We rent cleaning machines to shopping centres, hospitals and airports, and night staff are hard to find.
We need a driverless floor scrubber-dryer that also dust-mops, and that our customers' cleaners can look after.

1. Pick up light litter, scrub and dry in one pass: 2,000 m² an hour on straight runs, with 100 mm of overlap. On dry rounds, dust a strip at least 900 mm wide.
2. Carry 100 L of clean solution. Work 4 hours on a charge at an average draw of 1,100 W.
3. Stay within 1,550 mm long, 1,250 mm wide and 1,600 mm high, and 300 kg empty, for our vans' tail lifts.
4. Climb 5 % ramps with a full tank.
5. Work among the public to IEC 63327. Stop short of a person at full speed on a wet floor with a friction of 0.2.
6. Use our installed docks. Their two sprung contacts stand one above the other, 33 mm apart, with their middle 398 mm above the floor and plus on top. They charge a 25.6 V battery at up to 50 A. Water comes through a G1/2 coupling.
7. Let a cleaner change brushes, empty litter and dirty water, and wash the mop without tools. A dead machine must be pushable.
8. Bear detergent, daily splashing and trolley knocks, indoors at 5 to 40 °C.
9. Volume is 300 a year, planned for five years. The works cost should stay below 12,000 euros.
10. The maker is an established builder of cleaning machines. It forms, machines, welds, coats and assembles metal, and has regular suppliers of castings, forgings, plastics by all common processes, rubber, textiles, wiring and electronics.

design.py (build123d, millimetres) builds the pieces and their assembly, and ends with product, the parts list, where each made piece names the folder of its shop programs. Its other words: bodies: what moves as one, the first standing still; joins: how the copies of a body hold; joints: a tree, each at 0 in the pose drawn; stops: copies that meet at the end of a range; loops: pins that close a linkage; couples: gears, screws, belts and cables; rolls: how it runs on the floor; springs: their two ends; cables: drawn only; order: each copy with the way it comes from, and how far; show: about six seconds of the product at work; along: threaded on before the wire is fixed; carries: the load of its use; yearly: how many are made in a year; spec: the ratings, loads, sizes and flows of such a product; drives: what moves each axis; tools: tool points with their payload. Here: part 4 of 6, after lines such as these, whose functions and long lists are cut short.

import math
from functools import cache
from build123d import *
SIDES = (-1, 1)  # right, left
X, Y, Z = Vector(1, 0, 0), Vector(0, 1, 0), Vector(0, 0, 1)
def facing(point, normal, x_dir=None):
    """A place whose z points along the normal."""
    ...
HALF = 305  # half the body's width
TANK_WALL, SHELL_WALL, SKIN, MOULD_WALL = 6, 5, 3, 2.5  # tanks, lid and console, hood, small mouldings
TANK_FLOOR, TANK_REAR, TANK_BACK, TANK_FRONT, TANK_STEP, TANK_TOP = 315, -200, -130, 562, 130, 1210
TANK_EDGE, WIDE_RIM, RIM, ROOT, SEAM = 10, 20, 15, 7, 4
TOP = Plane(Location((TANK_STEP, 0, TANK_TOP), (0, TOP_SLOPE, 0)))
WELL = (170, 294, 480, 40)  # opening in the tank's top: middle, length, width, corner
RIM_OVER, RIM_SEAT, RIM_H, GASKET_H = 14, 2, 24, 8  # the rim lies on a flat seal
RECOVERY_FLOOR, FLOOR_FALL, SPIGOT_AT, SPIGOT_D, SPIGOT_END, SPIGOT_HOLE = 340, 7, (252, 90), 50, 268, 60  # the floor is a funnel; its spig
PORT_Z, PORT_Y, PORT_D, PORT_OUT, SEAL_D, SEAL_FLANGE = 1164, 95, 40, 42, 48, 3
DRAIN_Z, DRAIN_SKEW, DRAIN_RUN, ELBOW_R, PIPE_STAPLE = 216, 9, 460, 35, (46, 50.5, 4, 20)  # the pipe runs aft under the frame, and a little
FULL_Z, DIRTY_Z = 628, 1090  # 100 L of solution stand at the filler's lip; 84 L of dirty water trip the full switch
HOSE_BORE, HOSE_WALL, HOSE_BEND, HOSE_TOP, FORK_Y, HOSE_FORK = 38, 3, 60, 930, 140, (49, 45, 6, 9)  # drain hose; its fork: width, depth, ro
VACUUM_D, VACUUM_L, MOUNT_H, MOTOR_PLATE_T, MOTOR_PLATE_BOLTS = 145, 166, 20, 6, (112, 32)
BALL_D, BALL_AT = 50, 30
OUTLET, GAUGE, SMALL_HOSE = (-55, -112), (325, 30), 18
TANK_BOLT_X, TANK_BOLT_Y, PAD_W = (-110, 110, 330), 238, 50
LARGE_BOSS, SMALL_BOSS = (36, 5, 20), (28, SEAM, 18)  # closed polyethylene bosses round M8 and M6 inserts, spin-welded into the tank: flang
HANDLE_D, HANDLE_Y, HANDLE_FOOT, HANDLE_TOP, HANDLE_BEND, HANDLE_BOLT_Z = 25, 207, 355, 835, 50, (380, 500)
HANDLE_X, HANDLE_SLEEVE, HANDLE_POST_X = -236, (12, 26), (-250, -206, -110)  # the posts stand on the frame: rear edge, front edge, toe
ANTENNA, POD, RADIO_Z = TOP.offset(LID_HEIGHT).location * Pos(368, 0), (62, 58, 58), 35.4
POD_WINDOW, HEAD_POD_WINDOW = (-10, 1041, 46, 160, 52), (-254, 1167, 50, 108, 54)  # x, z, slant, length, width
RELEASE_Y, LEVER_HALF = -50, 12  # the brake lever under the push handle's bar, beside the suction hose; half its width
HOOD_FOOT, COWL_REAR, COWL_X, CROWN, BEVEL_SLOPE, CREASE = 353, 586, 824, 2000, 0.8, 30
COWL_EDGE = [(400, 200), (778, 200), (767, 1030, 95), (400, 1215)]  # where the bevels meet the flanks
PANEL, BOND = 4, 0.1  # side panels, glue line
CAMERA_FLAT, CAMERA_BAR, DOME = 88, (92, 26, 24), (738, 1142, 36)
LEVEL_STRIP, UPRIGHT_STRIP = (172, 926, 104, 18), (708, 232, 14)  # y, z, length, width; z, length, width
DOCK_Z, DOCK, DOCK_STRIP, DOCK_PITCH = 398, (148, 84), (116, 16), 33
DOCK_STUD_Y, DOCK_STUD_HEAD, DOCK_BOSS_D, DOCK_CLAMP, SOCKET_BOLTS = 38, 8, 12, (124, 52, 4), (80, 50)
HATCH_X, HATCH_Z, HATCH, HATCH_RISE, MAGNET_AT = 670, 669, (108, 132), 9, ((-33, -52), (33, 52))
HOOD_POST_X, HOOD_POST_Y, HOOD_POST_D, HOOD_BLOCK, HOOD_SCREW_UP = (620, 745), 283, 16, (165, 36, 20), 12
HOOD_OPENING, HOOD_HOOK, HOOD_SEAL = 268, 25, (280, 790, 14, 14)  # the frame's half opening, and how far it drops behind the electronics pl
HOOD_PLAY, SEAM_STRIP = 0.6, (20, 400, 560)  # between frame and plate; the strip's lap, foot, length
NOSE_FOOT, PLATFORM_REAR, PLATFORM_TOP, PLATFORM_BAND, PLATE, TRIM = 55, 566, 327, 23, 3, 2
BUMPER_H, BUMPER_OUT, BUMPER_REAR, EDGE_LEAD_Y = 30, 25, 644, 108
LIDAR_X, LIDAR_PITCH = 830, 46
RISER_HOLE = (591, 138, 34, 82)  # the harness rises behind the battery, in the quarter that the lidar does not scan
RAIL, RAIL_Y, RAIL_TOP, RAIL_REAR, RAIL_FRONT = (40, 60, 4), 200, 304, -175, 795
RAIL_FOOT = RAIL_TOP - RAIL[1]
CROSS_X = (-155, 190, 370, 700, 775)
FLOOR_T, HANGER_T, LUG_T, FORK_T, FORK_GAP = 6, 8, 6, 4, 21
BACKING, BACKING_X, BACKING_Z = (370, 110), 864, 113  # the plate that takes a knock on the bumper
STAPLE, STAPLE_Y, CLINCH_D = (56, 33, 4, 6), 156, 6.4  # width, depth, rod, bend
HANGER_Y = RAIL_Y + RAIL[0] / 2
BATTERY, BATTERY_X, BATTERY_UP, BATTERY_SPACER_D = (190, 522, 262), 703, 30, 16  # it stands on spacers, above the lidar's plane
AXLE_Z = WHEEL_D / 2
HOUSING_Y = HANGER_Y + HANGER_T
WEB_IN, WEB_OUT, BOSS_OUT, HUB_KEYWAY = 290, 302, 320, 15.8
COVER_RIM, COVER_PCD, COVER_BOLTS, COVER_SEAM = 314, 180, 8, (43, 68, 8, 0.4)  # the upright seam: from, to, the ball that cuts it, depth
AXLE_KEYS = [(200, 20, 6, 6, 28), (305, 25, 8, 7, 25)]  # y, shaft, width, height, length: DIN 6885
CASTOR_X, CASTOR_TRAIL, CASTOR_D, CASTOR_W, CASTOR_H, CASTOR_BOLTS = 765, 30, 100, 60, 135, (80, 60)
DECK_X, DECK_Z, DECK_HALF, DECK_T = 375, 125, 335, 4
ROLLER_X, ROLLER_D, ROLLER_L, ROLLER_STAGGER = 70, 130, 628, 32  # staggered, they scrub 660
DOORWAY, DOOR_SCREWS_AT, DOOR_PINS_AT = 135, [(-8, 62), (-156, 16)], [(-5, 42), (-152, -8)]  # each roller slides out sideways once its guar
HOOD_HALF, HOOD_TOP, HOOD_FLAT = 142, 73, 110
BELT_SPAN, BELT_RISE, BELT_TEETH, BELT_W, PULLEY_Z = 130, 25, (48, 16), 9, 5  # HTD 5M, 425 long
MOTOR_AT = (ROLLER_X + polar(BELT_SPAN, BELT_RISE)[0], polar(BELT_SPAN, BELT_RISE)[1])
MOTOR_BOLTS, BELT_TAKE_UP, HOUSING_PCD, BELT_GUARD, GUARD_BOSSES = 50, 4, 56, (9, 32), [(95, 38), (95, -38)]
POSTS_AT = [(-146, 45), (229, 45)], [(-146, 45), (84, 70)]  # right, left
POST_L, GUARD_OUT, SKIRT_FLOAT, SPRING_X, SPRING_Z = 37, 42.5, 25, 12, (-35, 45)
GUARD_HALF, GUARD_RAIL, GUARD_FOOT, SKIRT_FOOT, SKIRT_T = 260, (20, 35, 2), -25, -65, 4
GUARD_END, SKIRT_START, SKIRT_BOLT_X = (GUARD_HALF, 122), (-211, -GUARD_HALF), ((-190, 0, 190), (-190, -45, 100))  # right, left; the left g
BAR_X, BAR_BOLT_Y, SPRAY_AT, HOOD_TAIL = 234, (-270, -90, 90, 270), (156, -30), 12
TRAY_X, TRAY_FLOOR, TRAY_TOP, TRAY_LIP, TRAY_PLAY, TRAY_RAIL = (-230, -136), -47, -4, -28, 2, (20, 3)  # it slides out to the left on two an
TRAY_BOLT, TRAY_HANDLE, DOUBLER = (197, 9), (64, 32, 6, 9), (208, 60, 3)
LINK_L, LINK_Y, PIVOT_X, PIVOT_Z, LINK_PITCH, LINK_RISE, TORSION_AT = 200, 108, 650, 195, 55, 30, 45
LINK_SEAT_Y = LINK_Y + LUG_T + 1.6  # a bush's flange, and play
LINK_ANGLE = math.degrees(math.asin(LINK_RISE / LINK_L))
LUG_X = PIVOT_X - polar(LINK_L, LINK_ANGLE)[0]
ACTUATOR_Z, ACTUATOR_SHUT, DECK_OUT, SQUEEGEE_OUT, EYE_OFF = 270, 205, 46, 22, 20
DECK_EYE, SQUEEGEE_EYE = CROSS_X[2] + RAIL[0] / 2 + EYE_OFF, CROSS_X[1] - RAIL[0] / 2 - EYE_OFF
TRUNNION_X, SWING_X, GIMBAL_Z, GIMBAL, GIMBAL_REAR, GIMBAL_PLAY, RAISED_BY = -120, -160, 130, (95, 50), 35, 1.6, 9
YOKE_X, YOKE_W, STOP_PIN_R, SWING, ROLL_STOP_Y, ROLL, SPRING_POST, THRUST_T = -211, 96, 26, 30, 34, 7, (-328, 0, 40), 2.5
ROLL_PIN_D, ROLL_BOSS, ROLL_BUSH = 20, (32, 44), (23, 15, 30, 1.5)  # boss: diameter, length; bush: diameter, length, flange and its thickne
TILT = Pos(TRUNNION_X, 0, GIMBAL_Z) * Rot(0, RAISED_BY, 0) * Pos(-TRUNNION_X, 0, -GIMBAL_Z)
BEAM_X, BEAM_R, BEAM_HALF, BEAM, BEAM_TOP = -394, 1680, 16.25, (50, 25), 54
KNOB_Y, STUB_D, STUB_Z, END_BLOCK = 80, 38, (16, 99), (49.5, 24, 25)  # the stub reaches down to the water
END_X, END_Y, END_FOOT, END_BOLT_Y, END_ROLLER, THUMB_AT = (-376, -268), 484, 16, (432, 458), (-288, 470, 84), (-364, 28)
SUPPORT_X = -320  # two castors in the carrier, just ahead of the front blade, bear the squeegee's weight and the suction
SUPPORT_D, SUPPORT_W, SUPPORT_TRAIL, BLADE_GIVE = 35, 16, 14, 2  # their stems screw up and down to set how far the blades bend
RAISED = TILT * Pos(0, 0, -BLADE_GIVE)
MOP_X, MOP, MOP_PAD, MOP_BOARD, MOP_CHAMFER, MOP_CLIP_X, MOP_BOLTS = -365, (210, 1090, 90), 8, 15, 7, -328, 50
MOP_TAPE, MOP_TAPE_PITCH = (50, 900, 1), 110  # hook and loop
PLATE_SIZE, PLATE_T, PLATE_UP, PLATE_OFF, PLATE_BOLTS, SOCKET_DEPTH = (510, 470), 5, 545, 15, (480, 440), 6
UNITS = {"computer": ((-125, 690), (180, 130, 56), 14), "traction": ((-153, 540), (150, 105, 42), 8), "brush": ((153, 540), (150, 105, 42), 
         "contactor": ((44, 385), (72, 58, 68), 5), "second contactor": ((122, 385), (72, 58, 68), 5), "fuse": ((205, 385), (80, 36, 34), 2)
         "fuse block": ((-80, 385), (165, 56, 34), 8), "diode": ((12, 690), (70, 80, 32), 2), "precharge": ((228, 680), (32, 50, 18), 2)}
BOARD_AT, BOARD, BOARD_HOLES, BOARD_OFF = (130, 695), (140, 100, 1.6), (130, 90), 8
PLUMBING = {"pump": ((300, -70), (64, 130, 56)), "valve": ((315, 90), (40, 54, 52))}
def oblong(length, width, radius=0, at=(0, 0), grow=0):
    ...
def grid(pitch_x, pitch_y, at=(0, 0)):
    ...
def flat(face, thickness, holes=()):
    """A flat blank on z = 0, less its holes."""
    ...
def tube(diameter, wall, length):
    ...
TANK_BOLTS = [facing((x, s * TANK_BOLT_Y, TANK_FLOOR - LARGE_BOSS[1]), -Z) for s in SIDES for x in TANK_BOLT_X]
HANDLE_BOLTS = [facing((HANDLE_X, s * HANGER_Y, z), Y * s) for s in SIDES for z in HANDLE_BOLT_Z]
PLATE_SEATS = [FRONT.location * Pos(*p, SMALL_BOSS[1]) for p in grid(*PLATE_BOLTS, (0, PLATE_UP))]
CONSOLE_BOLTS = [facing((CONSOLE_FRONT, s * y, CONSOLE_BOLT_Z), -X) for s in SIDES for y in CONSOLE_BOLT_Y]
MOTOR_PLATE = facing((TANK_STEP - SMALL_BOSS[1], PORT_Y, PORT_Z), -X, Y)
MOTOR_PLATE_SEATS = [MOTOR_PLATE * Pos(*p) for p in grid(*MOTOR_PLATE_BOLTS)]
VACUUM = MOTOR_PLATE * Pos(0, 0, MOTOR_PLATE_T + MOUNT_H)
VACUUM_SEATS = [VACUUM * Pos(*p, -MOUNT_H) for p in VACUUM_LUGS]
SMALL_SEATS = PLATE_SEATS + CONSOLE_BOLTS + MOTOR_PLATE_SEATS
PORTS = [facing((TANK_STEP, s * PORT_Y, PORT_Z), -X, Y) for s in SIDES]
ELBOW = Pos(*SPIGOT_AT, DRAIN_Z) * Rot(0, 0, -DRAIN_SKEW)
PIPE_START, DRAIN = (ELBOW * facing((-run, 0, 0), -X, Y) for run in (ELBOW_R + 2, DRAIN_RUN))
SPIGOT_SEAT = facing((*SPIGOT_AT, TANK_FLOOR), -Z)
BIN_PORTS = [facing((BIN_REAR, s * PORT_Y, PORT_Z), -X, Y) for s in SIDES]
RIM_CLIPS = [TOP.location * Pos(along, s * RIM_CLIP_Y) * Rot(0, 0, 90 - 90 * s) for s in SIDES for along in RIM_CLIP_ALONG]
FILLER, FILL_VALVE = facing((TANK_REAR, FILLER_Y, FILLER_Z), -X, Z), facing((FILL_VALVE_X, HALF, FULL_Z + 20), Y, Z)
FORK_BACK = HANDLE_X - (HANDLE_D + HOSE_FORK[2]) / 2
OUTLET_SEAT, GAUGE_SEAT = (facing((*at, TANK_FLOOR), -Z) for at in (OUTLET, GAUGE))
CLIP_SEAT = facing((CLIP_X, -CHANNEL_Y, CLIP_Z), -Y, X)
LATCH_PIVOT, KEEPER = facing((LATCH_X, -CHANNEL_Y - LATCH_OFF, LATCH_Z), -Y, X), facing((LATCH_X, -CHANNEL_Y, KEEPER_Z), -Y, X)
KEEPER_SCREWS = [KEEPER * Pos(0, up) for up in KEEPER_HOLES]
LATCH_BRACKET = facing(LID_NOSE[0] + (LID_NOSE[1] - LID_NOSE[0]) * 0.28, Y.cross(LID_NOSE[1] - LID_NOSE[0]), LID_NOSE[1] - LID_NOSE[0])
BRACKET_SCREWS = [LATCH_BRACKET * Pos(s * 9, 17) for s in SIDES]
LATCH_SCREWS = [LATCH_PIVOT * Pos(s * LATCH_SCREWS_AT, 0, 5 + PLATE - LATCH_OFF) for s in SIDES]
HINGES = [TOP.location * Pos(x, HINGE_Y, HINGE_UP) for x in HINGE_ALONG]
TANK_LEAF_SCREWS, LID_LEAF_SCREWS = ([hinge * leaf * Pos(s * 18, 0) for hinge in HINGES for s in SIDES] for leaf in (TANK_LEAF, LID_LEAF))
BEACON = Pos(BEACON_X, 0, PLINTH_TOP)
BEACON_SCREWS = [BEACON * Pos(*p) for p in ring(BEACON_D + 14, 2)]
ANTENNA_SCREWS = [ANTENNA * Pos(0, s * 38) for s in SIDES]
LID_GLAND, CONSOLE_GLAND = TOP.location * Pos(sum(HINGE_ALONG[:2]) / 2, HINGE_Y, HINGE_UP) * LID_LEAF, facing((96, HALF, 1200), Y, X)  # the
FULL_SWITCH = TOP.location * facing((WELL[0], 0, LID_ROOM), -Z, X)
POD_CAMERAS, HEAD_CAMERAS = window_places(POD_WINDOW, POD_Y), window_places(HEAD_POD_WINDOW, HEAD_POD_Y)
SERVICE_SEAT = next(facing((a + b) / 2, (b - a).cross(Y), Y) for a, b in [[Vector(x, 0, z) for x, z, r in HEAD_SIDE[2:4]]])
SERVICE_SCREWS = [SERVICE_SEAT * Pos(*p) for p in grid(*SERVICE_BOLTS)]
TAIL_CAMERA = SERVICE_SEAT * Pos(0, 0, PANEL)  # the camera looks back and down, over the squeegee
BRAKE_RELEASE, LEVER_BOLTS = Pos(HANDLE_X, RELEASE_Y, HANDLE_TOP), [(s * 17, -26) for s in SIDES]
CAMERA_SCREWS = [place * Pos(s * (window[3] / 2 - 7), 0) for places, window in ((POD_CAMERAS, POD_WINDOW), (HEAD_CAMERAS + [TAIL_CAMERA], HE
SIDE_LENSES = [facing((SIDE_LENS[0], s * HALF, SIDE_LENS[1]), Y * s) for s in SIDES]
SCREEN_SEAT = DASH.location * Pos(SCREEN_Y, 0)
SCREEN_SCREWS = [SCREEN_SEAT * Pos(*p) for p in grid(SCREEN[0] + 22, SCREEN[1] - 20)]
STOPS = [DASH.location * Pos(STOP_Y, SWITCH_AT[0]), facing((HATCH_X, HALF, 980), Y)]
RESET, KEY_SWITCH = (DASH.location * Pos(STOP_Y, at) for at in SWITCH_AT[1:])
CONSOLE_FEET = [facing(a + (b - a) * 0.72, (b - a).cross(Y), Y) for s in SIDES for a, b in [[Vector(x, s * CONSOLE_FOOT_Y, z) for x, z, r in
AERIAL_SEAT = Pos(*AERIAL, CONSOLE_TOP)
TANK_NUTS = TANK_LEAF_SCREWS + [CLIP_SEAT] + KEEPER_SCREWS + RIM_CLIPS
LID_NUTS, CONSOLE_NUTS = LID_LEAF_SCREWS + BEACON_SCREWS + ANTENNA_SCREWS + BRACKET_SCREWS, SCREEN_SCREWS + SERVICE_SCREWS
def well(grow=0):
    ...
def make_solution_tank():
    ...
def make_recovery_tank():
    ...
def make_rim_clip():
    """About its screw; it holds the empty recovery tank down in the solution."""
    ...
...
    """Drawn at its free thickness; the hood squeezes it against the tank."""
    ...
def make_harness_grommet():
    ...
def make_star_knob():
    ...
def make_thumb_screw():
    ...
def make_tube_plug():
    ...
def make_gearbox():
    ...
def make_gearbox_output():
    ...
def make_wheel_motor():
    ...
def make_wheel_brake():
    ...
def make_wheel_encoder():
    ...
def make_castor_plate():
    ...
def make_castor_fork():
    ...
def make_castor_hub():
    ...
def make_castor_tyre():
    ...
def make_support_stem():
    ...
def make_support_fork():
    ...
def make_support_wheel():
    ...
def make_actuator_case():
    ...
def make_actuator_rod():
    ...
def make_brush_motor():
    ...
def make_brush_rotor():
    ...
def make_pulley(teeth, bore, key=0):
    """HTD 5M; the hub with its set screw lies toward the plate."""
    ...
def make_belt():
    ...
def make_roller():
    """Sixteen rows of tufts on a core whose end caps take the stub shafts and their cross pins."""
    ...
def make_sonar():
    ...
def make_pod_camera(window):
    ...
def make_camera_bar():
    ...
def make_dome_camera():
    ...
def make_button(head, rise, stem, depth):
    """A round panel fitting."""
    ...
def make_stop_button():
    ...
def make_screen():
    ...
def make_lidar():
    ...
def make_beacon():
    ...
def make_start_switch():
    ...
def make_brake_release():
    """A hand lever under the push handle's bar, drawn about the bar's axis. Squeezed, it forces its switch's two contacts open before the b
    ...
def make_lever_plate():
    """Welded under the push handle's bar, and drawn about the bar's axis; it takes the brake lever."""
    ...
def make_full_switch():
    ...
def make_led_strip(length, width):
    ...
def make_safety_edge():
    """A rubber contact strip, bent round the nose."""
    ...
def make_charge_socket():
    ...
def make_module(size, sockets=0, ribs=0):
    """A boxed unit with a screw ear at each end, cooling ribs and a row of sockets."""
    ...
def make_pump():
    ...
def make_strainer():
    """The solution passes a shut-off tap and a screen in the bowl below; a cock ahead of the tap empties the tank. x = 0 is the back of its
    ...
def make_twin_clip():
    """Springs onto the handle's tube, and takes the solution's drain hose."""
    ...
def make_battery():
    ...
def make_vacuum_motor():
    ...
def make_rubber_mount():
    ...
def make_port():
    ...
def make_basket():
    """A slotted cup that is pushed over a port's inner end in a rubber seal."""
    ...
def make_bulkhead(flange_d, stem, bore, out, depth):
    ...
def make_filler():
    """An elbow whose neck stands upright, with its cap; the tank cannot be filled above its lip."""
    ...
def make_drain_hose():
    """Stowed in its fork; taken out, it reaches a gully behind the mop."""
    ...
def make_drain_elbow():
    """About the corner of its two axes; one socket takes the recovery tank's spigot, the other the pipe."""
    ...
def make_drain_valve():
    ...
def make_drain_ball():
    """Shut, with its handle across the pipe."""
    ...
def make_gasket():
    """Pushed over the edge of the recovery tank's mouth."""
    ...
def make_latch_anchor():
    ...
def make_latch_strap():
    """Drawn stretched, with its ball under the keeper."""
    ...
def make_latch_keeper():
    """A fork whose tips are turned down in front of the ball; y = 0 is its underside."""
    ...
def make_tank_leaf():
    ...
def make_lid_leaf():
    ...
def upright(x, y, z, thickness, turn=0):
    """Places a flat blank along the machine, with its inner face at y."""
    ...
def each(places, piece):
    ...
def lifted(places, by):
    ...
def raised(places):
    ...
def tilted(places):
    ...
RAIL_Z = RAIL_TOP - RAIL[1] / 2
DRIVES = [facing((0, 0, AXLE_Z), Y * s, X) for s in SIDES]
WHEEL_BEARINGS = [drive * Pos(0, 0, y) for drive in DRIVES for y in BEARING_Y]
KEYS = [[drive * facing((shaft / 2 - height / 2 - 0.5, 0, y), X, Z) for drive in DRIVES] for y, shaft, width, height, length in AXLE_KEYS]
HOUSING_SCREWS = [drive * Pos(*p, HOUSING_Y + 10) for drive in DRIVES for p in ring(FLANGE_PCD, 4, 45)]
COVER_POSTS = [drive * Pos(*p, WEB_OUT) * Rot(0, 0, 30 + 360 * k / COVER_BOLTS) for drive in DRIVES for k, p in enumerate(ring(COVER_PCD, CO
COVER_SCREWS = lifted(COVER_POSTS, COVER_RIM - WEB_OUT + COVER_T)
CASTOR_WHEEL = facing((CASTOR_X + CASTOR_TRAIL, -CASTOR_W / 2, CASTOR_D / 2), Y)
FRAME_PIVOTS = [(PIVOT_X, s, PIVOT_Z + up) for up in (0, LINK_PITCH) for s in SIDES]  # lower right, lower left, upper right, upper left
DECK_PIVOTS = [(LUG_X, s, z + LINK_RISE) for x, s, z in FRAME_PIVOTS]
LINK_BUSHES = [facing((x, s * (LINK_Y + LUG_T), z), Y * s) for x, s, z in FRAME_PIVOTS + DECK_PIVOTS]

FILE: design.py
PIVOT_SCREWS = [facing((x, s * LINK_SEAT_Y, z), -Y * s) for x, s, z in FRAME_PIVOTS + DECK_PIVOTS]
PIVOT_NUTS = [place * facing((0, 0, -LUG_T), -Z) for place in PIVOT_SCREWS] + [TILT * facing((YOKE_X, ROLL_STOP_Y, GIMBAL_Z), X)]
ACTUATORS = [facing((DECK_EYE, 0, ACTUATOR_Z), X, Z), facing((SQUEEGEE_EYE, 0, ACTUATOR_Z), -X, Z)]
EYE_FORK, PIN_FLOAT = FORK_GAP + 2 * FORK_T, 1.3  # the pins' float takes up the scatter of welded and folded forks, and their coat
EYE_GRIP, GIMBAL_GRIP = EYE_FORK + PIN_FLOAT, 2 * YOKE_HALF + PIN_FLOAT
EYE_PINS = [facing((x, -EYE_GRIP / 2, ACTUATOR_Z), -Y, Z) for x in (DECK_EYE, SQUEEGEE_EYE, LEVER_EYE[0], GIMBAL_EYE[0])]
DRIVE_ENDS, IDLE_ENDS = ([side * Pos(x, 0, z) for side in DECK_SIDES] for x, z in ((ROLLER_X, 0), (-ROLLER_X, DECK_T)))
ROLLER_ENDS = [DRIVE_ENDS[0], IDLE_ENDS[1], DRIVE_ENDS[1], IDLE_ENDS[0]]  # the front roller's two, then the rear roller's
ROLLER_BEARINGS = [end * Pos(0, 0, STUB_SEAT + z) for end in ROLLER_ENDS for z in (0, 9)]
ROLLER_SCREWS = [end * Pos(*p, HOUSING_FLANGE + TRIM) for end in ROLLER_ENDS for p in HOUSING_BOLTS]
ROLLER_SPRINGS = lifted(ROLLER_ENDS[1::2], COLLAR_Z - ROLLER_SPRING_L)
DOOR_SCREWS, DOOR_PINS = ([side * Pos(*p, z) for side in DECK_SIDES for p in places] for places, z in ((DOOR_SCREWS_AT, DECK_T), (DOOR_PINS_AT, -DECK_T)))
GUSSETS = [Pos(TORSION[0], s * LINK_Y, TORSION[1]) * Rot(0, LINK_ANGLE, 0) * Rot(90 - 90 * s, 0, 0) * Pos(-12.5, 0, -FORK_T / 2) for s in SIDES]
BRUSH_MOTORS = [side * Pos(*MOTOR_AT) for side in DECK_SIDES]
MOTOR_SCREWS = [motor * Pos(*p) for motor in BRUSH_MOTORS for p in grid(MOTOR_BOLTS, MOTOR_BOLTS)]
BELT_GUARD_SCREWS = [side * Pos(*p, BELT_GUARD[0] + SKIN) for side in DECK_SIDES for p in BOSS_PLACES]
TRAY_SCREW, TRAY_GRIP = DECK_SIDES[1] * Pos(*TRAY_BOLT, TRIM), DECK_SIDES[1] * Pos(-sum(TRAY_X) / 2, TRAY_LIP, TRIM) * facing((0, 0, 0), -Z, Y)
TRAY_RAILS = [DECK * facing((x, s * (DECK_HALF + DECK_T / 2) + DECK_T / 2, TRAY_FLOOR - TRAY_RAIL[1]), -Y * s, X * s) for x, s in zip(TRAY_WAY, (1, -1))]
POSTS = [side * Pos(*p) for side, places in zip(DECK_SIDES, POSTS_AT) for p in places]
GUARDS = lifted(DECK_SIDES, GUARD_OUT)
RAIL_ENDS = [guard * facing((x - 4 * s, GUARD_FOOT + GUARD_RAIL[1] / 2, DECK_T + GUARD_RAIL[0] / 2), X * s, Z) for guard, end in zip(GUARDS, GUARD_END) for s, x in zip(SIDES, (-GUARD_HALF, end))]
GUARD_RAILS = [end * Pos(0, 0, 8 - GUARD_HALF - x) for end, x in zip(RAIL_ENDS[1::2], GUARD_END)]
SKIRTS, SKIRT_STRIPS = lifted(GUARDS, -SKIRT_T), lifted(GUARDS, -SKIRT_T - PLATE)
SKIRT_SCREWS = [guard * facing((x, -10, -SKIRT_T - PLATE), -Z) for guard, bolts in zip(GUARDS, SKIRT_BOLT_X) for x in bolts]
SPRING_OUT, SPRING_PIN_L = GUARD_OUT / 2, 30
SPRING_PINS = [side * Pos(SPRING_X, SPRING_Z[0], -DECK_T) for side in DECK_SIDES] + [guard * facing((SPRING_X, SPRING_Z[1], DECK_T), -Z) for guard in GUARDS]
SPRING_HOOKS = [[(side * Pos(SPRING_X, z - s * 2.5, SPRING_OUT)).position for s, z in zip(SIDES, SPRING_Z)] for side in DECK_SIDES]
FRONT_BAR = DECK * facing((BAR_X, 0, 0), X, Y)
BAR_SCREWS = [FRONT_BAR * Pos(y, -34, DECK_T + SKIRT_T + TRIM) for y in BAR_BOLT_Y]
SPRAY_FEED = DECK * Pos(SPRAY_AT[0], -45, SPRAY_AT[1] + 4)

GIMBAL_AT = TILT * Pos(SWING_X, 0, GIMBAL_Z)
GIMBAL_BUSHES = [facing((TRUNNION_X, s * GIMBAL[1] / 2, GIMBAL_Z), Y * s) for s in SIDES] + [GIMBAL_AT * facing((0, 0, s * GIMBAL[1] / 2), Z * s) for s in SIDES]
ROLL_BUSHES, ROLL_END = [ROLL_PIVOT, ROLL_PIVOT * facing((0, 0, -ROLL_BOSS[1]), -Z)], TILT * facing((YOKE_X - ROLL_PIN_L, 0, GIMBAL_Z), -X)
SUPPORTS = [RAISED * Pos(SUPPORT_X, s * KNOB_Y, BLADE_GIVE) for s in SIDES]
SUPPORT_WHEELS = [support * facing((-SUPPORT_TRAIL, -SUPPORT_W / 2, SUPPORT_D / 2), Y) for support in SUPPORTS]
GIMBAL_PINS = [facing((TRUNNION_X, -YOKE_HALF - 0.1, GIMBAL_Z), -Y, Z), GIMBAL_AT * Pos(0, 0, YOKE_HALF + 0.1) * Rot(0, 0, 180)]
STOP_PIN_TOP = GIMBAL_Z - GIMBAL[1] / 2 + 22
SWING_STOP, SPRING_ANCHOR = TILT * facing((SWING_X - STOP_PIN_R, 0, STOP_PIN_TOP), -Z), RAISED * facing((SPRING_POST[0], 0, BEAM_TOP + LUG_T), -Z)
END_BLOCKS = [RAISED * on_beam(BEAM_R, s * BEAM_HALF, BEAM_TOP - BEAM[1] - END_BLOCK[1] / 2) * facing((0, 0, 0), X * s, Z) for s in SIDES]
END_ROLLERS = [RAISED * Pos(END_ROLLER[0], s * END_ROLLER[1], BEAM_TOP + PLATE) for s in SIDES]
CLINCH_NUTS = [screw * facing((0, 0, -grip), -Z) for screws, grip in ((THUMB_SCREWS, 2 * PLATE), (NOSE_SCREWS, TRIM + PLATE)) for screw in screws]
SEALS = lifted(PORTS, -52) + [VACUUM * Rot(180, 0, 0)]
PIPE_SEAT = ELBOW * Pos((CROSS_X[0] - SPIGOT_AT[0]) / math.cos(math.radians(DRAIN_SKEW)), 0, RAIL_FOOT - DRAIN_Z)
TWIN_CLIP = Pos(HANDLE_X, -HANDLE_Y, FULL_Z + 30)
CLIP_SCREWS = lifted([CLIP_SEAT], SKIN) + lifted(KEEPER_SCREWS + RIM_CLIPS, TRIM)
TAIL_NUTS = lifted(TAIL_STUDS[:2], TRIM + PLATE) + lifted(TAIL_STUDS[2:], TRIM)
DOCK_NUTS = [stud * facing((0, 0, DOCK_BACK - DOCK_CLAMP[2] - stud.position.X), -Z, X) for stud in DOCK_STUDS]
DOCK_LUGS = lifted(DOCK_NUTS[::3], 5.2)  # minus below, plus above
SOCKET_SCREWS = [HATCH_SEAT * Pos(*p, 3) for p in grid(*SOCKET_BOLTS)]
SOCKET_WASHERS = [screw * facing((0, 0, -3 - PANEL), -Z) for screw in SOCKET_SCREWS]
MAGNETS = [HATCH_SEAT * Pos(*at, z) for z in (0, -3) for at in MAGNET_AT]
STOP_NUTS = [stop * Pos(0, 0, -wall - 6) for stop, wall in zip(STOPS + [KEY_SWITCH, RESET], (SHELL_WALL, PANEL, SHELL_WALL, SHELL_WALL))]
HOOD_SEATS = lifted(HOOD_POSTS, HOOD_FOOT + HOOD_BLOCK[2] - PLATFORM_TOP)
HOOD_SCREWS = [facing((x, s * (HOOD_POST_Y + HOOD_POST_D / 2 + FORK_T), PLATFORM_TOP + HOOD_SCREW_UP), Y * s) for s in SIDES for x in HOOD_POST_X]
SEAM_WAY = (Vector(COWL_EDGE[2][0], 0, COWL_EDGE[2][1]) - Vector(COWL_EDGE[1][0], 0, COWL_EDGE[1][1])).normalized()
SEAM_STRIPS = [facing(Vector(COWL_EDGE[1][0], s * HALF, COWL_EDGE[1][1]) + SEAM_WAY * (SEAM_STRIP[1] - COWL_EDGE[1][1] + SEAM_STRIP[2] * (s > 0)), SEAM_WAY * -s, Y.cross(SEAM_WAY)) for s in SIDES]

if __name__ == "__main__":
    assembly = Compound(children=[
        *each([facing((RAIL_REAR, s * RAIL_Y, RAIL_Z), X, Y) for s in SIDES], make_rail()),  # Rail
        *each([facing((x, RAIL[0] / 2 - RAIL_Y, RAIL_Z), Y, X) for x in CROSS_X], make_cross_tube()),  # Cross tube
        *each([facing((PLATFORM_REAR + SEAM, s * RAIL_Y, (RAIL_TOP + PLATFORM_UNDER) / 2), X, Y) for s in SIDES], make_riser()),  # Riser
        Pos(0, 0, RAIL_TOP) * make_floor_plate(),  # Floor plate-1
        make_platform(),  # Platform-1
        *each([upright(x, s * (HOOD_POST_Y + HOOD_POST_D / 2), PLATFORM_TOP, FORK_T) for s in SIDES for x in HOOD_POST_X], make_hood_lug()),  # Hood lug
        *each([Pos(RISER_HOLE[0], s * RISER_HOLE[1], PLATFORM_TOP) for s in SIDES], make_harness_grommet()),  # Harness grommet
        *each([upright(0, s * HANGER_Y, AXLE_Z, HANGER_T) for s in SIDES], make_wheel_hanger()),  # Wheel hanger
        make_castor_pedestal(),  # Castor pedestal-1
        facing((BACKING_X, 0, BACKING_Z), X, Y) * make_bumper_plate(),  # Bumper plate-1
        facing((BACKING_X, EDGE_LEAD_Y, NOSE_FOOT + BUMPER_H / 2), -X) * make_sleeve(4.5, (16, 2), (12.6, LUG_T)),  # Lead grommet-1
        *each([Pos(CROSS_X[k], s * STAPLE_Y, RAIL_FOOT) for k, s in ((0, -1), (2, -1), (3, -1), (2, 1))], make_harness_staple()),  # Harness staple
        PIPE_SEAT * make_pipe_staple(),  # Pipe staple-1
        *each([upright(0, s * HANGER_Y, 0, HANGER_T) for s in SIDES], make_handle_post()),  # Handle post
        *each(TAIL_STUDS, make_weld_stud()),  # Tail stud
        *each([upright(PIVOT_X, s * LINK_SEAT_Y, PIVOT_Z, LUG_T) for s in SIDES], make_link_hanger()),  # Link hanger
        *each([upright(x, s * FORK_GAP / 2, ACTUATOR_Z, FORK_T, turn) for x, turn in ((DECK_EYE, 0), (SQUEEGEE_EYE, 180)) for s in SIDES], make_actuator_lug()),  # Actuator lug
        *each([upright(TRUNNION_X, s * (YOKE_HALF - LUG_T), GIMBAL_Z, LUG_T) for s in SIDES], make_gimbal_hanger()),  # Gimbal hanger

        *each(DRIVES, make_gearbox()),  # Gearbox
        *each(DRIVES, make_gearbox_output()),  # Gearbox output
        *each(DRIVES, make_wheel_motor()),  # Wheel motor
        *each(DRIVES, make_wheel_brake()),  # Wheel brake
        *each(lifted(DRIVES, 4), make_wheel_encoder()),  # Wheel encoder
        *each(DRIVES, make_axle_housing()),  # Axle housing
        *each(WHEEL_BEARINGS, make_bearing_ring(33.7, 52, 15)),  # Wheel bearing outer ring
        *each(WHEEL_BEARINGS, make_bearing_ring(25, 33.6, 15)),  # Wheel bearing inner ring
        *each(lifted(DRIVES, HOUSING_Y + 15), make_axle_spacer()),  # Axle spacer
        *each(DRIVES, make_axle()),  # Axle
        *each(lifted(DRIVES, HOUSING_Y - 1.2), make_circlip(23.9, 3, 4.4, 1.2)),  # Axle circlip
        *each(lifted(DRIVES, WEB_IN - 10), tube(52, 11, 7)),  # Shaft seal
        *each(KEYS[0], make_key(*AXLE_KEYS[0][2:])),  # Gearbox key
        *each(KEYS[1], make_key(*AXLE_KEYS[1][2:])),  # Wheel key
        *each(HOUSING_SCREWS, make_cap_screw(8, 30)),  # Housing screw
        *each(DRIVES, make_wheel_hub()),  # Wheel hub
        *each(DRIVES, make_tyre()),  # Tyre
        *each(lifted(DRIVES, BOSS_OUT), tube(36, 13.8, 3)),  # Wheel washer
        *each(lifted(DRIVES, BOSS_OUT + 3), make_cap_screw(8, 20)),  # Wheel screw
        *each(COVER_POSTS, make_standoff(4, 7, COVER_RIM - WEB_OUT)),  # Cover post
        *each(DRIVES, make_wheel_cover()),  # Wheel cover
        *each(COVER_SCREWS, make_button_screw(4, 8)),  # Cover screw
        Pos(CASTOR_X, 0) * make_castor_plate(),  # Castor plate-1
        Pos(CASTOR_X, 0) * make_castor_fork(),  # Castor fork-1
        CASTOR_WHEEL * make_castor_hub(),  # Castor hub-1
        CASTOR_WHEEL * make_castor_tyre(),  # Castor tyre-1
        *each(CASTOR_SCREWS, make_hex_bolt(8, 25)),  # Castor bolt
        *each([bolt * facing((0, 0, -grip), -Z) for bolts, grip in ((CASTOR_SCREWS, LUG_T + 8), (END_ROLLERS, PLATE)) for bolt in bolts], make_lock_nut()),  # Lock nut

        DECK_SIDES[0] * Pos(0, 0, -DECK_T) * make_side_plate(),  # Side plate-1
        DECK_SIDES[1] * Pos(0, 0, -DECK_T) * make_left_side_plate(),  # Left side plate-1
        *each(TRAY_RAILS, make_tray_rail()),  # Tray rail
        DECK * make_deck_hood(),  # Deck hood-1
        *each([DECK * Pos(0, s * (LINK_SEAT_Y + LUG_T / 2), HOOD_TOP) for s in SIDES], make_deck_doubler()),  # Deck doubler
        *each([upright(LUG_X, s * LINK_SEAT_Y, PIVOT_Z + LINK_RISE, LUG_T) for s in SIDES], make_deck_lug()),  # Deck lug
        FRONT_BAR * make_front_bar(),  # Front bar-1
        DECK * facing((SPRAY_AT[0], -DECK_HALF, SPRAY_AT[1]), Y, -X) * make_spray_bar(),  # Spray bar-1
        SPRAY_FEED * tube(7, 1, 26),  # Hose barb-1
        *each(POSTS, make_skirt_post()),  # Skirt post
        FRONT_BAR * Pos(0, 0, DECK_T) * make_front_skirt(),  # Front skirt-1
        FRONT_BAR * Pos(0, 0, DECK_T + SKIRT_T) * make_front_strip(),  # Front strip-1
        *each(BAR_SCREWS, make_button_screw(4, 10)),  # Bar screw
        DECK * make_debris_tray(),  # Debris tray-1
        DECK_SIDES[1] * make_tray_front(),  # Tray front-1
        TRAY_GRIP * make_tray_handle(),  # Tray handle-1
        *each(CLINCH_NUTS, make_sleeve(5, (8.7, 2), (CLINCH_D, 0.9))),  # Clinch nut
        *each([TRAY_SCREW] + THUMB_SCREWS + DOOR_SCREWS, make_thumb_screw()),  # Thumb screw
        *each([DECK * facing((s * ROLLER_X, -s * ROLLER_STAGGER / 2, 0), Y, X) for s in (1, -1)], make_roller()),  # Roller
        *each(ROLLER_ENDS, make_roller_housing()),  # Roller housing
        *each(DECK_SIDES, make_idler_door()),  # Idler door
        *each(DOOR_PINS, make_rod(5, 10)),  # Door pin
        *each(lifted(ROLLER_ENDS, 0.5 - HOUSING_DEPTH), tube(26, 3, 4)),  # Roller seal
        *each(lifted(ROLLER_ENDS, HOUSING_FLANGE), make_bearing_cover()),  # Bearing cover
        *each(lifted(ROLLER_ENDS[1::2], HOUSING_FLANGE + TRIM), make_bearing_cap()),  # Bearing cap
        *each(ROLLER_SPRINGS, make_roller_spring()),  # Roller spring
        *each(ROLLER_BEARINGS, make_bearing_ring(20.5, 32, 9)),  # Roller bearing outer ring
        *each(ROLLER_BEARINGS, make_bearing_ring(15, 20.4, 9)),  # Roller bearing inner ring
        *each(ROLLER_ENDS[::2], make_drive_stub()),  # Drive stub
        *each(ROLLER_ENDS[1::2], make_idle_stub()),  # Idle stub
        *each([end * facing((-18, 0, CROSS_PIN_Z - k % 2 * ROLLER_STAGGER), X) for k, end in enumerate(ROLLER_ENDS)], make_rod(5, 36)),  # Cross pin
        *each(lifted(ROLLER_ENDS, STUB_SEAT + 18), make_circlip(14.3, 2.2, 3.6, 1)),  # Stub circlip
        *each(ROLLER_SCREWS, make_button_screw(4, 10)),  # Roller screw
        *each(BRUSH_MOTORS, make_brush_motor()),  # Brush motor
        *each(BRUSH_MOTORS, make_brush_rotor()),  # Brush rotor
        *each(MOTOR_SCREWS, make_button_screw(5, 12)),  # Motor screw
        *each([end * facing((PULLEY_KEY[3] / 2 + 0.5 - PULLEY_KEY[1] / 2, 0, PULLEY_KEY[0]), -X, Z) for end in DRIVE_ENDS], make_key(*PULLEY_KEY[2:])),  # Pulley key
        *each(lifted(DRIVE_ENDS, PULLEY_Z), make_pulley(BELT_TEETH[0], *PULLEY_KEY[1:3])),  # Roller pulley
        *each(lifted(BRUSH_MOTORS, PULLEY_Z), make_pulley(BELT_TEETH[1], 12)),  # Motor pulley
        *each([end * DIMPLE * Pos(0, 0, 6) for end in DRIVE_ENDS], make_set_screw(4, 8, (2.5, 2))),  # Dog screw
        *each([motor * facing((10, 0, SET_SCREW_Z), X) for motor in BRUSH_MOTORS], make_set_screw(4, 5, (2, 0.5))),  # Set screw
        *each([side * BELT_LINE * Pos(0, 0, PULLEY_Z + 10.5) for side in DECK_SIDES], make_belt()),  # Belt
        *each([side * BELT_LINE for side in DECK_SIDES], make_belt_guard()),  # Belt guard
        *each(BELT_GUARD_SCREWS, make_button_screw(4, 16)),  # Belt guard screw
        GUARDS[0] * make_guard_plate(),  # Guard plate-1
        GUARDS[1] * make_left_guard_plate(),  # Left guard plate-1
        GUARD_RAILS[0] * make_guard_rail(),  # Guard rail-1
        GUARD_RAILS[1] * make_left_guard_rail(),  # Left guard rail-1
        *each(RAIL_ENDS, make_tube_plug()),  # Rail plug
        SKIRTS[0] * make_side_skirt(),  # Side skirt-1
        SKIRTS[1] * make_left_skirt(),  # Left skirt-1
        SKIRT_STRIPS[0] * make_skirt_strip(),  # Skirt strip-1
        SKIRT_STRIPS[1] * make_left_skirt_strip(),  # Left skirt strip-1
        *each(SKIRT_SCREWS, make_button_screw(4, 12)),  # Skirt screw
        *each(lifted(POSTS, POST_L), tube(20, 4.9, 5)),  # Guide spacer
        *each(lifted(POSTS, POST_L), make_guide_screw()),  # Guide screw
        *each(SPRING_PINS, make_necked_pin(5, SPRING_PIN_L, DECK_T + SPRING_OUT)),  # Spring pin
        *each([Pos(hooks[0]) for hooks in SPRING_HOOKS], make_skirt_spring()),  # Skirt spring
        *each([upright(x, s * LINK_Y, z, LUG_T, -LINK_ANGLE) for x, s, z in FRAME_PIVOTS], make_link()),  # Link
        facing((TORSION[0], -LINK_Y, TORSION[1]), Y) * make_torsion_tube(),  # Torsion tube-1
        *each([upright(TORSION[0], s * FORK_GAP / 2, TORSION[1], FORK_T) for s in SIDES], make_lift_lever()),  # Lift lever
        *each(GUSSETS, make_link_gusset()),  # Link gusset
        *each(LINK_BUSHES + GIMBAL_BUSHES, make_bush()),  # Bush
        *each(PIVOT_SCREWS, make_shoulder_screw(10)),  # Pivot screw
        *each(lifted(PIVOT_SCREWS, 8), tube(20, 4.75, 2)),  # Pivot washer
        *each(PIVOT_NUTS, hexagon(13, 6.8, 8)),  # Pivot nut
        *each(ACTUATORS, make_actuator_case()),  # Actuator case
        *each([case * Pos(0, 0, out) for case, out in zip(ACTUATORS, (DECK_OUT, SQUEEGEE_OUT))], make_actuator_rod()),  # Actuator rod
        *each(EYE_PINS, make_clevis_pin(6, EYE_GRIP, 5, 0.7)),  # Eye pin
        *each(lifted(EYE_PINS, -EYE_GRIP - 0.72), make_clip(5, 11, 0.7)),  # Eye clip

        GIMBAL_AT * make_gimbal_block(),  # Gimbal block-1
        *each(tilted([upright(TRUNNION_X, s * FORK_GAP / 2, GIMBAL_Z, FORK_T) for s in SIDES]), make_gimbal_lever()),  # Gimbal lever
        *each(GIMBAL_PINS, make_clevis_pin(10, GIMBAL_GRIP, 8, 1)),  # Gimbal pin
        *each(lifted(GIMBAL_PINS, -GIMBAL_GRIP - 1.02), make_clip(8, 16.3, 1)),  # Gimbal clip
        GIMBAL_AT * make_yoke(),  # Yoke-1
        SWING_STOP * make_necked_pin(10, 100, STOP_PIN_TOP - SPRING_POST[2]),  # Swing stop pin-1
        TILT * facing((YOKE_X - LUG_T, ROLL_STOP_Y, GIMBAL_Z), -X) * make_cap_screw(8, 16),  # Roll stop-1
        TILT * facing((YOKE_X, 0, GIMBAL_Z), -X) * make_roll_pin(),  # Roll pin-1
        ROLL_PIVOT * Pos(0, 0, ROLL_BUSH[3] + 0.1) * tube(32, 5.8, THRUST_T - ROLL_BUSH[3]),  # Thrust washer-1
        ROLL_PIVOT * Pos(0, 0, -ROLL_BOSS[1]) * make_roll_boss(),  # Roll boss-1
        *each(ROLL_BUSHES, make_sleeve(ROLL_PIN_D + 0.05, ROLL_BUSH[2:], ROLL_BUSH[:2])),  # Roll bush
        ROLL_END * tube(36, 13.8, 3),  # Roll washer-1
        ROLL_END * Pos(0, 0, 3) * make_cap_screw(8, 20),  # Roll screw-1
        RAISED * make_carrier(),  # Carrier-1
        SPRING_ANCHOR * make_necked_pin(10, 30, BEAM_TOP + LUG_T - BLADE_GIVE - SPRING_POST[2]),  # Anchor pin-1
        facing(SWING_HOOKS[0], SWING_HOOKS[1] - SWING_HOOKS[0]) * make_swing_spring(),  # Swing spring-1
        RAISED * make_beam(),  # Beam-1
        *each(END_BLOCKS, make_end_block()),  # End block
        RAISED * make_front_blade(),  # Front blade-1
        RAISED * make_rear_blade(),  # Rear blade-1
        RAISED * make_front_band(),  # Front band-1
        RAISED * make_rear_band(),  # Rear band-1
        *each(raised(BAND_SCREWS[-1] + BAND_SCREWS[1]), make_button_screw(5, 16)),  # Band screw
        RAISED * Pos(BEAM_X, 0, STUB_Z[0]) * make_hose_stub(),  # Hose stub-1
        *each(raised(KNOBS), make_star_knob()),  # Star knob
        RAISED * make_right_end_bracket(),  # Right end bracket-1
        RAISED * make_left_end_bracket(),  # Left end bracket-1
        *each(raised(END_SCREWS), make_button_screw(6, 16)),  # End screw
        *each(lifted(END_ROLLERS, 0.1), make_end_roller()),  # End roller
        *each(END_ROLLERS, make_shoulder_screw(25)),  # Roller bolt
        *each(SUPPORTS, make_support_stem()),  # Support stem
        *each(SUPPORTS, make_support_fork()),  # Support fork
        *each(SUPPORT_WHEELS, make_support_wheel()),  # Support wheel
        *each(lifted(SUPPORTS, BEAM_TOP + LUG_T - BLADE_GIVE), hexagon(13, 6.8, 8)),  # Stem nut

        Pos(MOP_X, 0, MOP_UNDER) * make_mop_board(),  # Mop board-1
        *each([Pos(MOP_X + s * MOP_TAPE_PITCH / 2, 0, MOP_PAD + MOP_TAPE[2]) for s in SIDES], flat(oblong(*MOP_TAPE[:2]), MOP_TAPE[2])),  # Hook tape
        *each([Pos(MOP_X + s * MOP_TAPE_PITCH / 2, 0, MOP_PAD) for s in SIDES], flat(oblong(*MOP_TAPE[:2]), MOP_TAPE[2])),  # Loop tape
        Pos(MOP_X, 0) * make_mop_pad(),  # Mop pad-1
        *each([Pos(MOP_CLIP_X, s * END_Y, MOP_TOP) * Rot(0, 0, 90 - 90 * s) for s in SIDES], make_mop_clip()),  # Mop clip
        *each(MOP_SCREWS, make_tapping_screw(4.2, 16)),  # Mop screw

        *each([Pos(0, s * TANK_BOLT_Y, RAIL_TOP + FLOOR_T) for s in SIDES], make_tank_pad()),  # Tank pad
        make_solution_tank(),  # Solution tank-1
        *each(TANK_BOLTS, make_boss(8, *LARGE_BOSS)),  # Large boss
        *each(TANK_BOLTS, make_insert(8)),  # Large insert
        *each(SMALL_SEATS, make_boss(6, *SMALL_BOSS)),  # Small boss
        *each(SMALL_SEATS, make_insert(6)),  # Small insert
        *each(lifted(TANK_BOLTS, FLOOR_T), make_cap_screw(8, 20)),  # Tank bolt
        OUTLET_SEAT * make_bulkhead(30, 20, 13, 28, 6),  # Tank outlet-1
        GAUGE_SEAT * make_button(30, 20, 20, 10),  # Level sensor-1
        FILLER * make_filler(),  # Filler-1
        FILL_VALVE * make_button(56, 28, PORT_D, 70),  # Fill valve-1
        Pos(RAIL_REAR - TRIM, OUTLET[1]) * make_strainer(),  # Strainer-1
        *each(TAIL_NUTS, make_small_lock_nut(5)),  # Tail nut
        TWIN_CLIP * make_twin_clip(),  # Twin clip-1
        PLUMBING_SEATS["pump"] * make_pump(),  # Pump-1
        PLUMBING_SEATS["valve"] * make_module(PLUMBING["valve"][1]),  # Solenoid valve-1
        *each(PLUMBING_SCREWS + UNIT_SCREWS, make_cap_screw(4, 8)),  # Module screw
        make_recovery_tank(),  # Recovery tank-1
        TOP.location * flat(well(RIM_OVER), RIM_SEAT + 0.5, [well()]),  # Rim seal-1
        *each(RIM_CLIPS, make_rim_clip()),  # Rim clip
        SPIGOT_SEAT * make_beaded_seal(SPIGOT_D, SPIGOT_HOLE, 76, TANK_FLOOR - RAIL_TOP - FLOOR_T),  # Spigot seal-1
        *each(PORTS + BIN_PORTS, make_beaded_seal(PORT_D, SEAL_D, 58, SEAL_FLANGE)),  # Port seal
        TOP.location * Pos(WELL[0], 0, RIM_H) * make_gasket(),  # Gasket-1
        *each(PORTS, make_port()),  # Port
        PORTS[0] * make_basket(),  # Debris basket-1
        PORTS[1] * make_basket(),  # Float cage-1
        ELBOW * make_drain_elbow(),  # Drain elbow-1
        Pos(*SPIGOT_AT, SPIGOT_END + 10) * tube(SPIGOT_D + 9, 1, 12),  # Spigot clip-1
        PIPE_START * Pos(0, 0, 10) * tube(PORT_D + 9, 1, 12),  # Pipe clip-1
        PIPE_START * make_drain_pipe(),  # Drain pipe-1
        *each(SEALS, make_sleeve(PORT_D - 1, (58, 4), (SEAL_D + 1, 12))),  # Tank seal
        DRAIN * make_drain_valve(),  # Drain valve-1
        DRAIN * make_drain_ball(),  # Drain ball-1
        make_drain_hose(),  # Drain hose-1
        DRAIN * Pos(0, 0, 2 * BALL_AT + 10) * tube(HOSE_BORE + 2 * HOSE_WALL + 1, 1, 12),  # Hose clamp-1
        MOTOR_PLATE * make_motor_plate(),  # Motor plate-1
        *each(lifted(MOTOR_PLATE_SEATS, MOTOR_PLATE_T), make_cap_screw(6, 16)),  # Motor plate screw
        *each(VACUUM_SEATS, make_rubber_mount()),  # Rubber mount
        VACUUM * make_vacuum_motor(),  # Vacuum motor-1
        *each(lifted(VACUUM_SEATS, MOUNT_H + 4), make_cap_screw(6, 12)),  # Vacuum screw
        Pos(HANDLE_X, 0, HANDLE_FOOT) * make_handle(),  # Handle-1
        facing((FORK_BACK - HOSE_FORK[1], FORK_Y, HANDLE_TOP), -X, Z) * make_hose_fork(),  # Hose fork-1
        *each(lifted(HANDLE_BOLTS, -HANDLE_SLEEVE[1]), tube(HANDLE_SLEEVE[0], 2, HANDLE_SLEEVE[1])),  # Handle sleeve
        *each([facing((HANDLE_X, s * HANDLE_Y, HANDLE_FOOT), -Z) for s in SIDES], make_button(HANDLE_D - 0.4, 4, HANDLE_D - 3, 12)),  # Handle plug
        *each(lifted(HANDLE_BOLTS, HANGER_T), make_cap_screw(8, 30)),  # Handle screw
        CLIP_SEAT * Rot(90, 0, 0) * make_wand_clip(),  # Wand clip-1
        *each(CLIP_SCREWS, make_button_screw(4, 16)),  # Clip screw
        *each(TANK_NUTS, make_rivet_nut(TANK_WALL)),  # Tank rivet nut

        make_console(),  # Console-1
        *each(CONSOLE_BOLTS, tube(9.4, 1.5, SHELL_WALL)),  # Console spacer
        *each(lifted(CONSOLE_BOLTS, SHELL_WALL), make_guide_tube()),  # Guide tube
        *each(lifted(CONSOLE_BOLTS, SHELL_WALL), make_washer_screw(6, 20)),  # Console screw
        SERVICE_SEAT * make_service_cover(),  # Service cover-1
        *each(lifted(SERVICE_SCREWS, PANEL), make_button_screw(4, 16)),  # Service screw
        BRAKE_RELEASE * make_brake_release(),  # Brake release-1
        upright(HANDLE_X, RELEASE_Y - LEVER_HALF, HANDLE_TOP, FORK_T) * make_lever_plate(),  # Lever plate-1
        *each([BRAKE_RELEASE * facing((x, -LEVER_HALF - FORK_T, z), -Y) for x, z in LEVER_BOLTS], make_button_screw(5, 16)),  # Lever screw
        *each([CONSOLE_GLAND, LID_GLAND], make_sleeve(14, (26, 3), (20.6, SHELL_WALL + 2))),  # Loom grommet
        *each(CONSOLE_FEET, make_button(16, 4.5, 8.8, 8)),  # Console buffer
        *each(POD_CAMERAS, make_pod_camera(POD_WINDOW)),  # Side camera
        *each(HEAD_CAMERAS + [TAIL_CAMERA], make_pod_camera(HEAD_POD_WINDOW)),  # Rear camera
        *each(lifted(CAMERA_SCREWS, 2), make_tapping_screw(2.2, 9.5)),  # Camera screw
        *each(SIDE_LENSES, make_button(28, 5, 18, 20)),  # Side lens
        AERIAL_SEAT * make_button(46, 26, 18, 14),  # Aerial-1
        *each(lifted(SIDE_LENSES + [AERIAL_SEAT], -SHELL_WALL - 5), hexagon(24, 5, 18)),  # Panel nut
        SCREEN_SEAT * make_screen(),  # Screen-1
        *each(lifted(SCREEN_SCREWS, 4), make_button_screw(4, 16)),  # Screen screw
        *each(STOPS, make_stop_button()),  # Stop button
        KEY_SWITCH * make_start_switch(),  # Start switch-1
        RESET * make_button(29, 12, 22, 40),  # Reset button-1
        *each(STOP_NUTS, tube(29, 3.5, 6)),  # Stop nut
        make_lid(),  # Lid-1
        *each(HINGES, make_tank_leaf()),  # Tank leaf
        *each(HINGES, make_lid_leaf()),  # Lid leaf
        BEACON * make_beacon(),  # Beacon-1
        FULL_SWITCH * make_full_switch(),  # Full switch-1
        ANTENNA * make_antenna_pod(),  # Antenna pod-1
        ANTENNA * Pos(0, 0, RADIO_Z) * flat(oblong(32, 28, 4), 20),  # Antenna-1
        *each(lifted(TANK_LEAF_SCREWS + LID_LEAF_SCREWS + BEACON_SCREWS + ANTENNA_SCREWS + BRACKET_SCREWS, 3), make_button_screw(4, 16)),  # Lid screw
        *each(LID_NUTS + CONSOLE_NUTS, make_rivet_nut(SHELL_WALL)),  # Rivet nut
        LATCH_BRACKET * make_latch_bracket(),  # Latch bracket-1
        LATCH_PIVOT * make_latch_anchor(),  # Latch anchor-1
        LATCH_PIVOT * make_latch_strap(),  # Latch strap-1
        *each(lifted(LATCH_SCREWS, TRIM), make_button_screw(4, 8)),  # Latch screw
        KEEPER * make_latch_keeper(),  # Latch keeper-1

        *each(PLATE_SEATS, tube(14, 3.8, PLATE_OFF - SMALL_BOSS[1])),  # Plate spacer
        PLATE_FACE * Pos(0, 0, -PLATE_T) * make_electronics_plate(),  # Electronics plate-1
        *each(lifted(PLATE_SEATS, PLATE_OFF - SMALL_BOSS[1] + PLATE_T), make_cap_screw(6, 30)),  # Plate screw
        UNIT_SEATS["computer"] * make_module(*UNITS["computer"][1:], 14),  # Computer-1
        UNIT_SEATS["traction"] * make_module(*UNITS["traction"][1:], 8),  # Traction drive-1
        UNIT_SEATS["brush"] * make_module(*UNITS["brush"][1:], 8),  # Brush drive-1
        UNIT_SEATS["safety"] * make_module(*UNITS["safety"][1:]),  # Safety relay-1
        *each([UNIT_SEATS["contactor"], UNIT_SEATS["second contactor"]], make_module(*UNITS["contactor"][1:])),  # Contactor
        UNIT_SEATS["precharge"] * make_module(*UNITS["precharge"][1:]),  # Precharge resistor-1
        UNIT_SEATS["fuse"] * make_module(*UNITS["fuse"][1:]),  # Main fuse-1
        UNIT_SEATS["converter"] * make_module(*UNITS["converter"][1:], 6),  # Converter-1
        UNIT_SEATS["fuse block"] * make_module(*UNITS["fuse block"][1:]),  # Fuse block-1
        UNIT_SEATS["diode"] * make_module(*UNITS["diode"][1:], 4),  # Dock diode-1
        *each(BOARD_POSTS, make_standoff(3, 5.5, BOARD_OFF)),  # Standoff
        PLATE_FACE * Pos(*BOARD_AT, BOARD_OFF) * make_cleaning_board(),  # Cleaning board-1
        *each(lifted(BOARD_POSTS, BOARD_OFF + BOARD[2]), make_cap_screw(3, 6)),  # Board screw
        *each([Pos(*plan(screw), PLATFORM_TOP) for screw in BATTERY_SCREWS], tube(BATTERY_SPACER_D, 3.8, BATTERY_UP)),  # Battery spacer
        Pos(BATTERY_X, 0, PLATFORM_TOP + BATTERY_UP) * make_battery(),  # Battery-1
        *each(BATTERY_SCREWS, make_cap_screw(8, 45)),  # Battery screw
        Pos(LIDAR_X, 0, PLATFORM_UNDER) * make_lidar(),  # Lidar-1
        *each(LIDAR_SCREWS, make_button_screw(3, 10)),  # Lidar screw

        make_cowl(),  # Cowl-1
        make_lower_panel(),  # Lower panel-1
        make_camera_panel(),  # Camera panel-1
        upright(0, PANEL - HALF, 0, PANEL) * make_right_panel(),  # Right panel-1
        upright(0, HALF - PANEL, 0, PANEL) * make_left_panel(),  # Left panel-1
        *each([Pos(sum(HOOD_POST_X) / 2, s * HOOD_POST_Y, HOOD_FOOT) for s in SIDES], make_hood_block()),  # Hood block
        HOOD_FRAME.location * make_hood_frame(),  # Hood frame-1
        HOOD_FRAME.location * Pos(0, 0, -HOOD_SEAL[3]) * make_hood_seal(),  # Hood seal-1
        *each(SEAM_STRIPS, make_seam_strip()),  # Seam strip
        *each(HOOD_POSTS, make_hood_post()),  # Hood post
        *each(HOOD_SEATS, tube(18, 5.8, 1.6)),  # Hood washer
        *each(lifted(HOOD_SEATS, 1.6), make_cap_screw(6, 12)),  # Hood bolt
        *each(HOOD_SCREWS, make_button_screw(6, 16)),  # Hood screw
        *each([UPPER_CAMERA, LOWER_CAMERA], make_camera_bar()),  # Front camera
        Pos(DOME[0], 0, DOME[1]) * make_dome_camera(),  # Dome camera-1
        *each(lifted(LEVEL_STRIPS, -4), make_led_strip(*LEVEL_STRIP[2:])),  # Level light
        *each(LEVEL_STRIPS, make_level_lens()),  # Level lens
        UPRIGHT_SEAT * Pos(0, 0, -4) * make_led_strip(*UPRIGHT_STRIP[1:]),  # Upright light-1
        UPRIGHT_SEAT * make_upright_lens(),  # Upright lens-1
        make_dock_bezel(),  # Dock bezel-1
        *each(DOCK_STRIPS, make_dock_strip()),  # Dock strip
        *each(DOCK_STUDS, make_dock_stud()),  # Dock stud
        facing((DOCK_BACK, 0, DOCK_Z), -X, Y) * make_dock_clamp(),  # Dock clamp-1
        *each(DOCK_NUTS + lifted(DOCK_LUGS, 2), hexagon(10, 5.2, 6)),  # Dock nut
        *each(DOCK_LUGS, make_cable_lug()),  # Cable lug
        HATCH_SEAT * make_charge_socket(),  # Charge socket-1
        *each(SOCKET_SCREWS, make_button_screw(4, 16)),  # Socket screw
        *each(SOCKET_WASHERS, tube(9, 2.35, 0.8)),  # Socket washer
        *each(lifted(SOCKET_WASHERS, 0.8), make_small_lock_nut(4)),  # Socket nut
        HATCH_SEAT * make_hatch(),  # Hatch-1
        *each(MAGNETS, make_rod(10, 3)),  # Magnet
        make_nose_cover(),  # Nose cover-1
        Pos(0, 0, NOSE_FOOT) * make_safety_edge(),  # Safety edge-1
        make_right_trim(),  # Right trim-1
        make_left_trim(),  # Left trim-1
        make_rear_trim(),  # Rear trim-1
        *each(NOSE_SCREWS + TRIM_SCREWS, make_button_screw(5, 8)),  # Trim screw
        *each(NOSE_SONARS[1:-1] + TAIL_SONARS, make_sonar()),  # Sonar
        *each([NOSE_SONARS[0], NOSE_SONARS[-1], *REAR_SONARS], make_sonar()),  # Side sonar
    ])


# ---- The product

def n(name, first, last=None):
    """The copies 1 to first, or first to last."""
    return [f"{name}-{k}" for k in (range(first, last + 1) if last else range(1, first + 1))]


def one(*names, k=1):
    return [f"{name}-{k}" for name in names]


def on_cover(name, k):
    return n(name, COVER_BOLTS * (k - 1) + 1, COVER_BOLTS * k)


def made(material, finish, *names, **more):
    return {name: {"folder": name.lower().replace(" ", "_"), "material": material, "finish": finish, **more} for name in names}


def bought(name, grams, finish="steel", material="steel", **more):
    return {"bought": name, "grams": grams, "finish": finish, "material": material, **more}


PITCH = {3: 0.5, 4: 0.7, 5: 0.8, 6: 1, 8: 1.25, 18: 1, 22: 1.5}


def thread(d, start, end, male=False, at=((0, 0),)):
    return [{"male": male, "d": d, "pitch": PITCH[d], "from": [*p, start], "to": [*p, end]} for p in at]


def put(copies, way=None, travel=40, **more):
    return {"put": [copies] if isinstance(copies, str) else copies, **({"from": list(Vector(way)), "travel": travel} if way is not None else {}), **more}
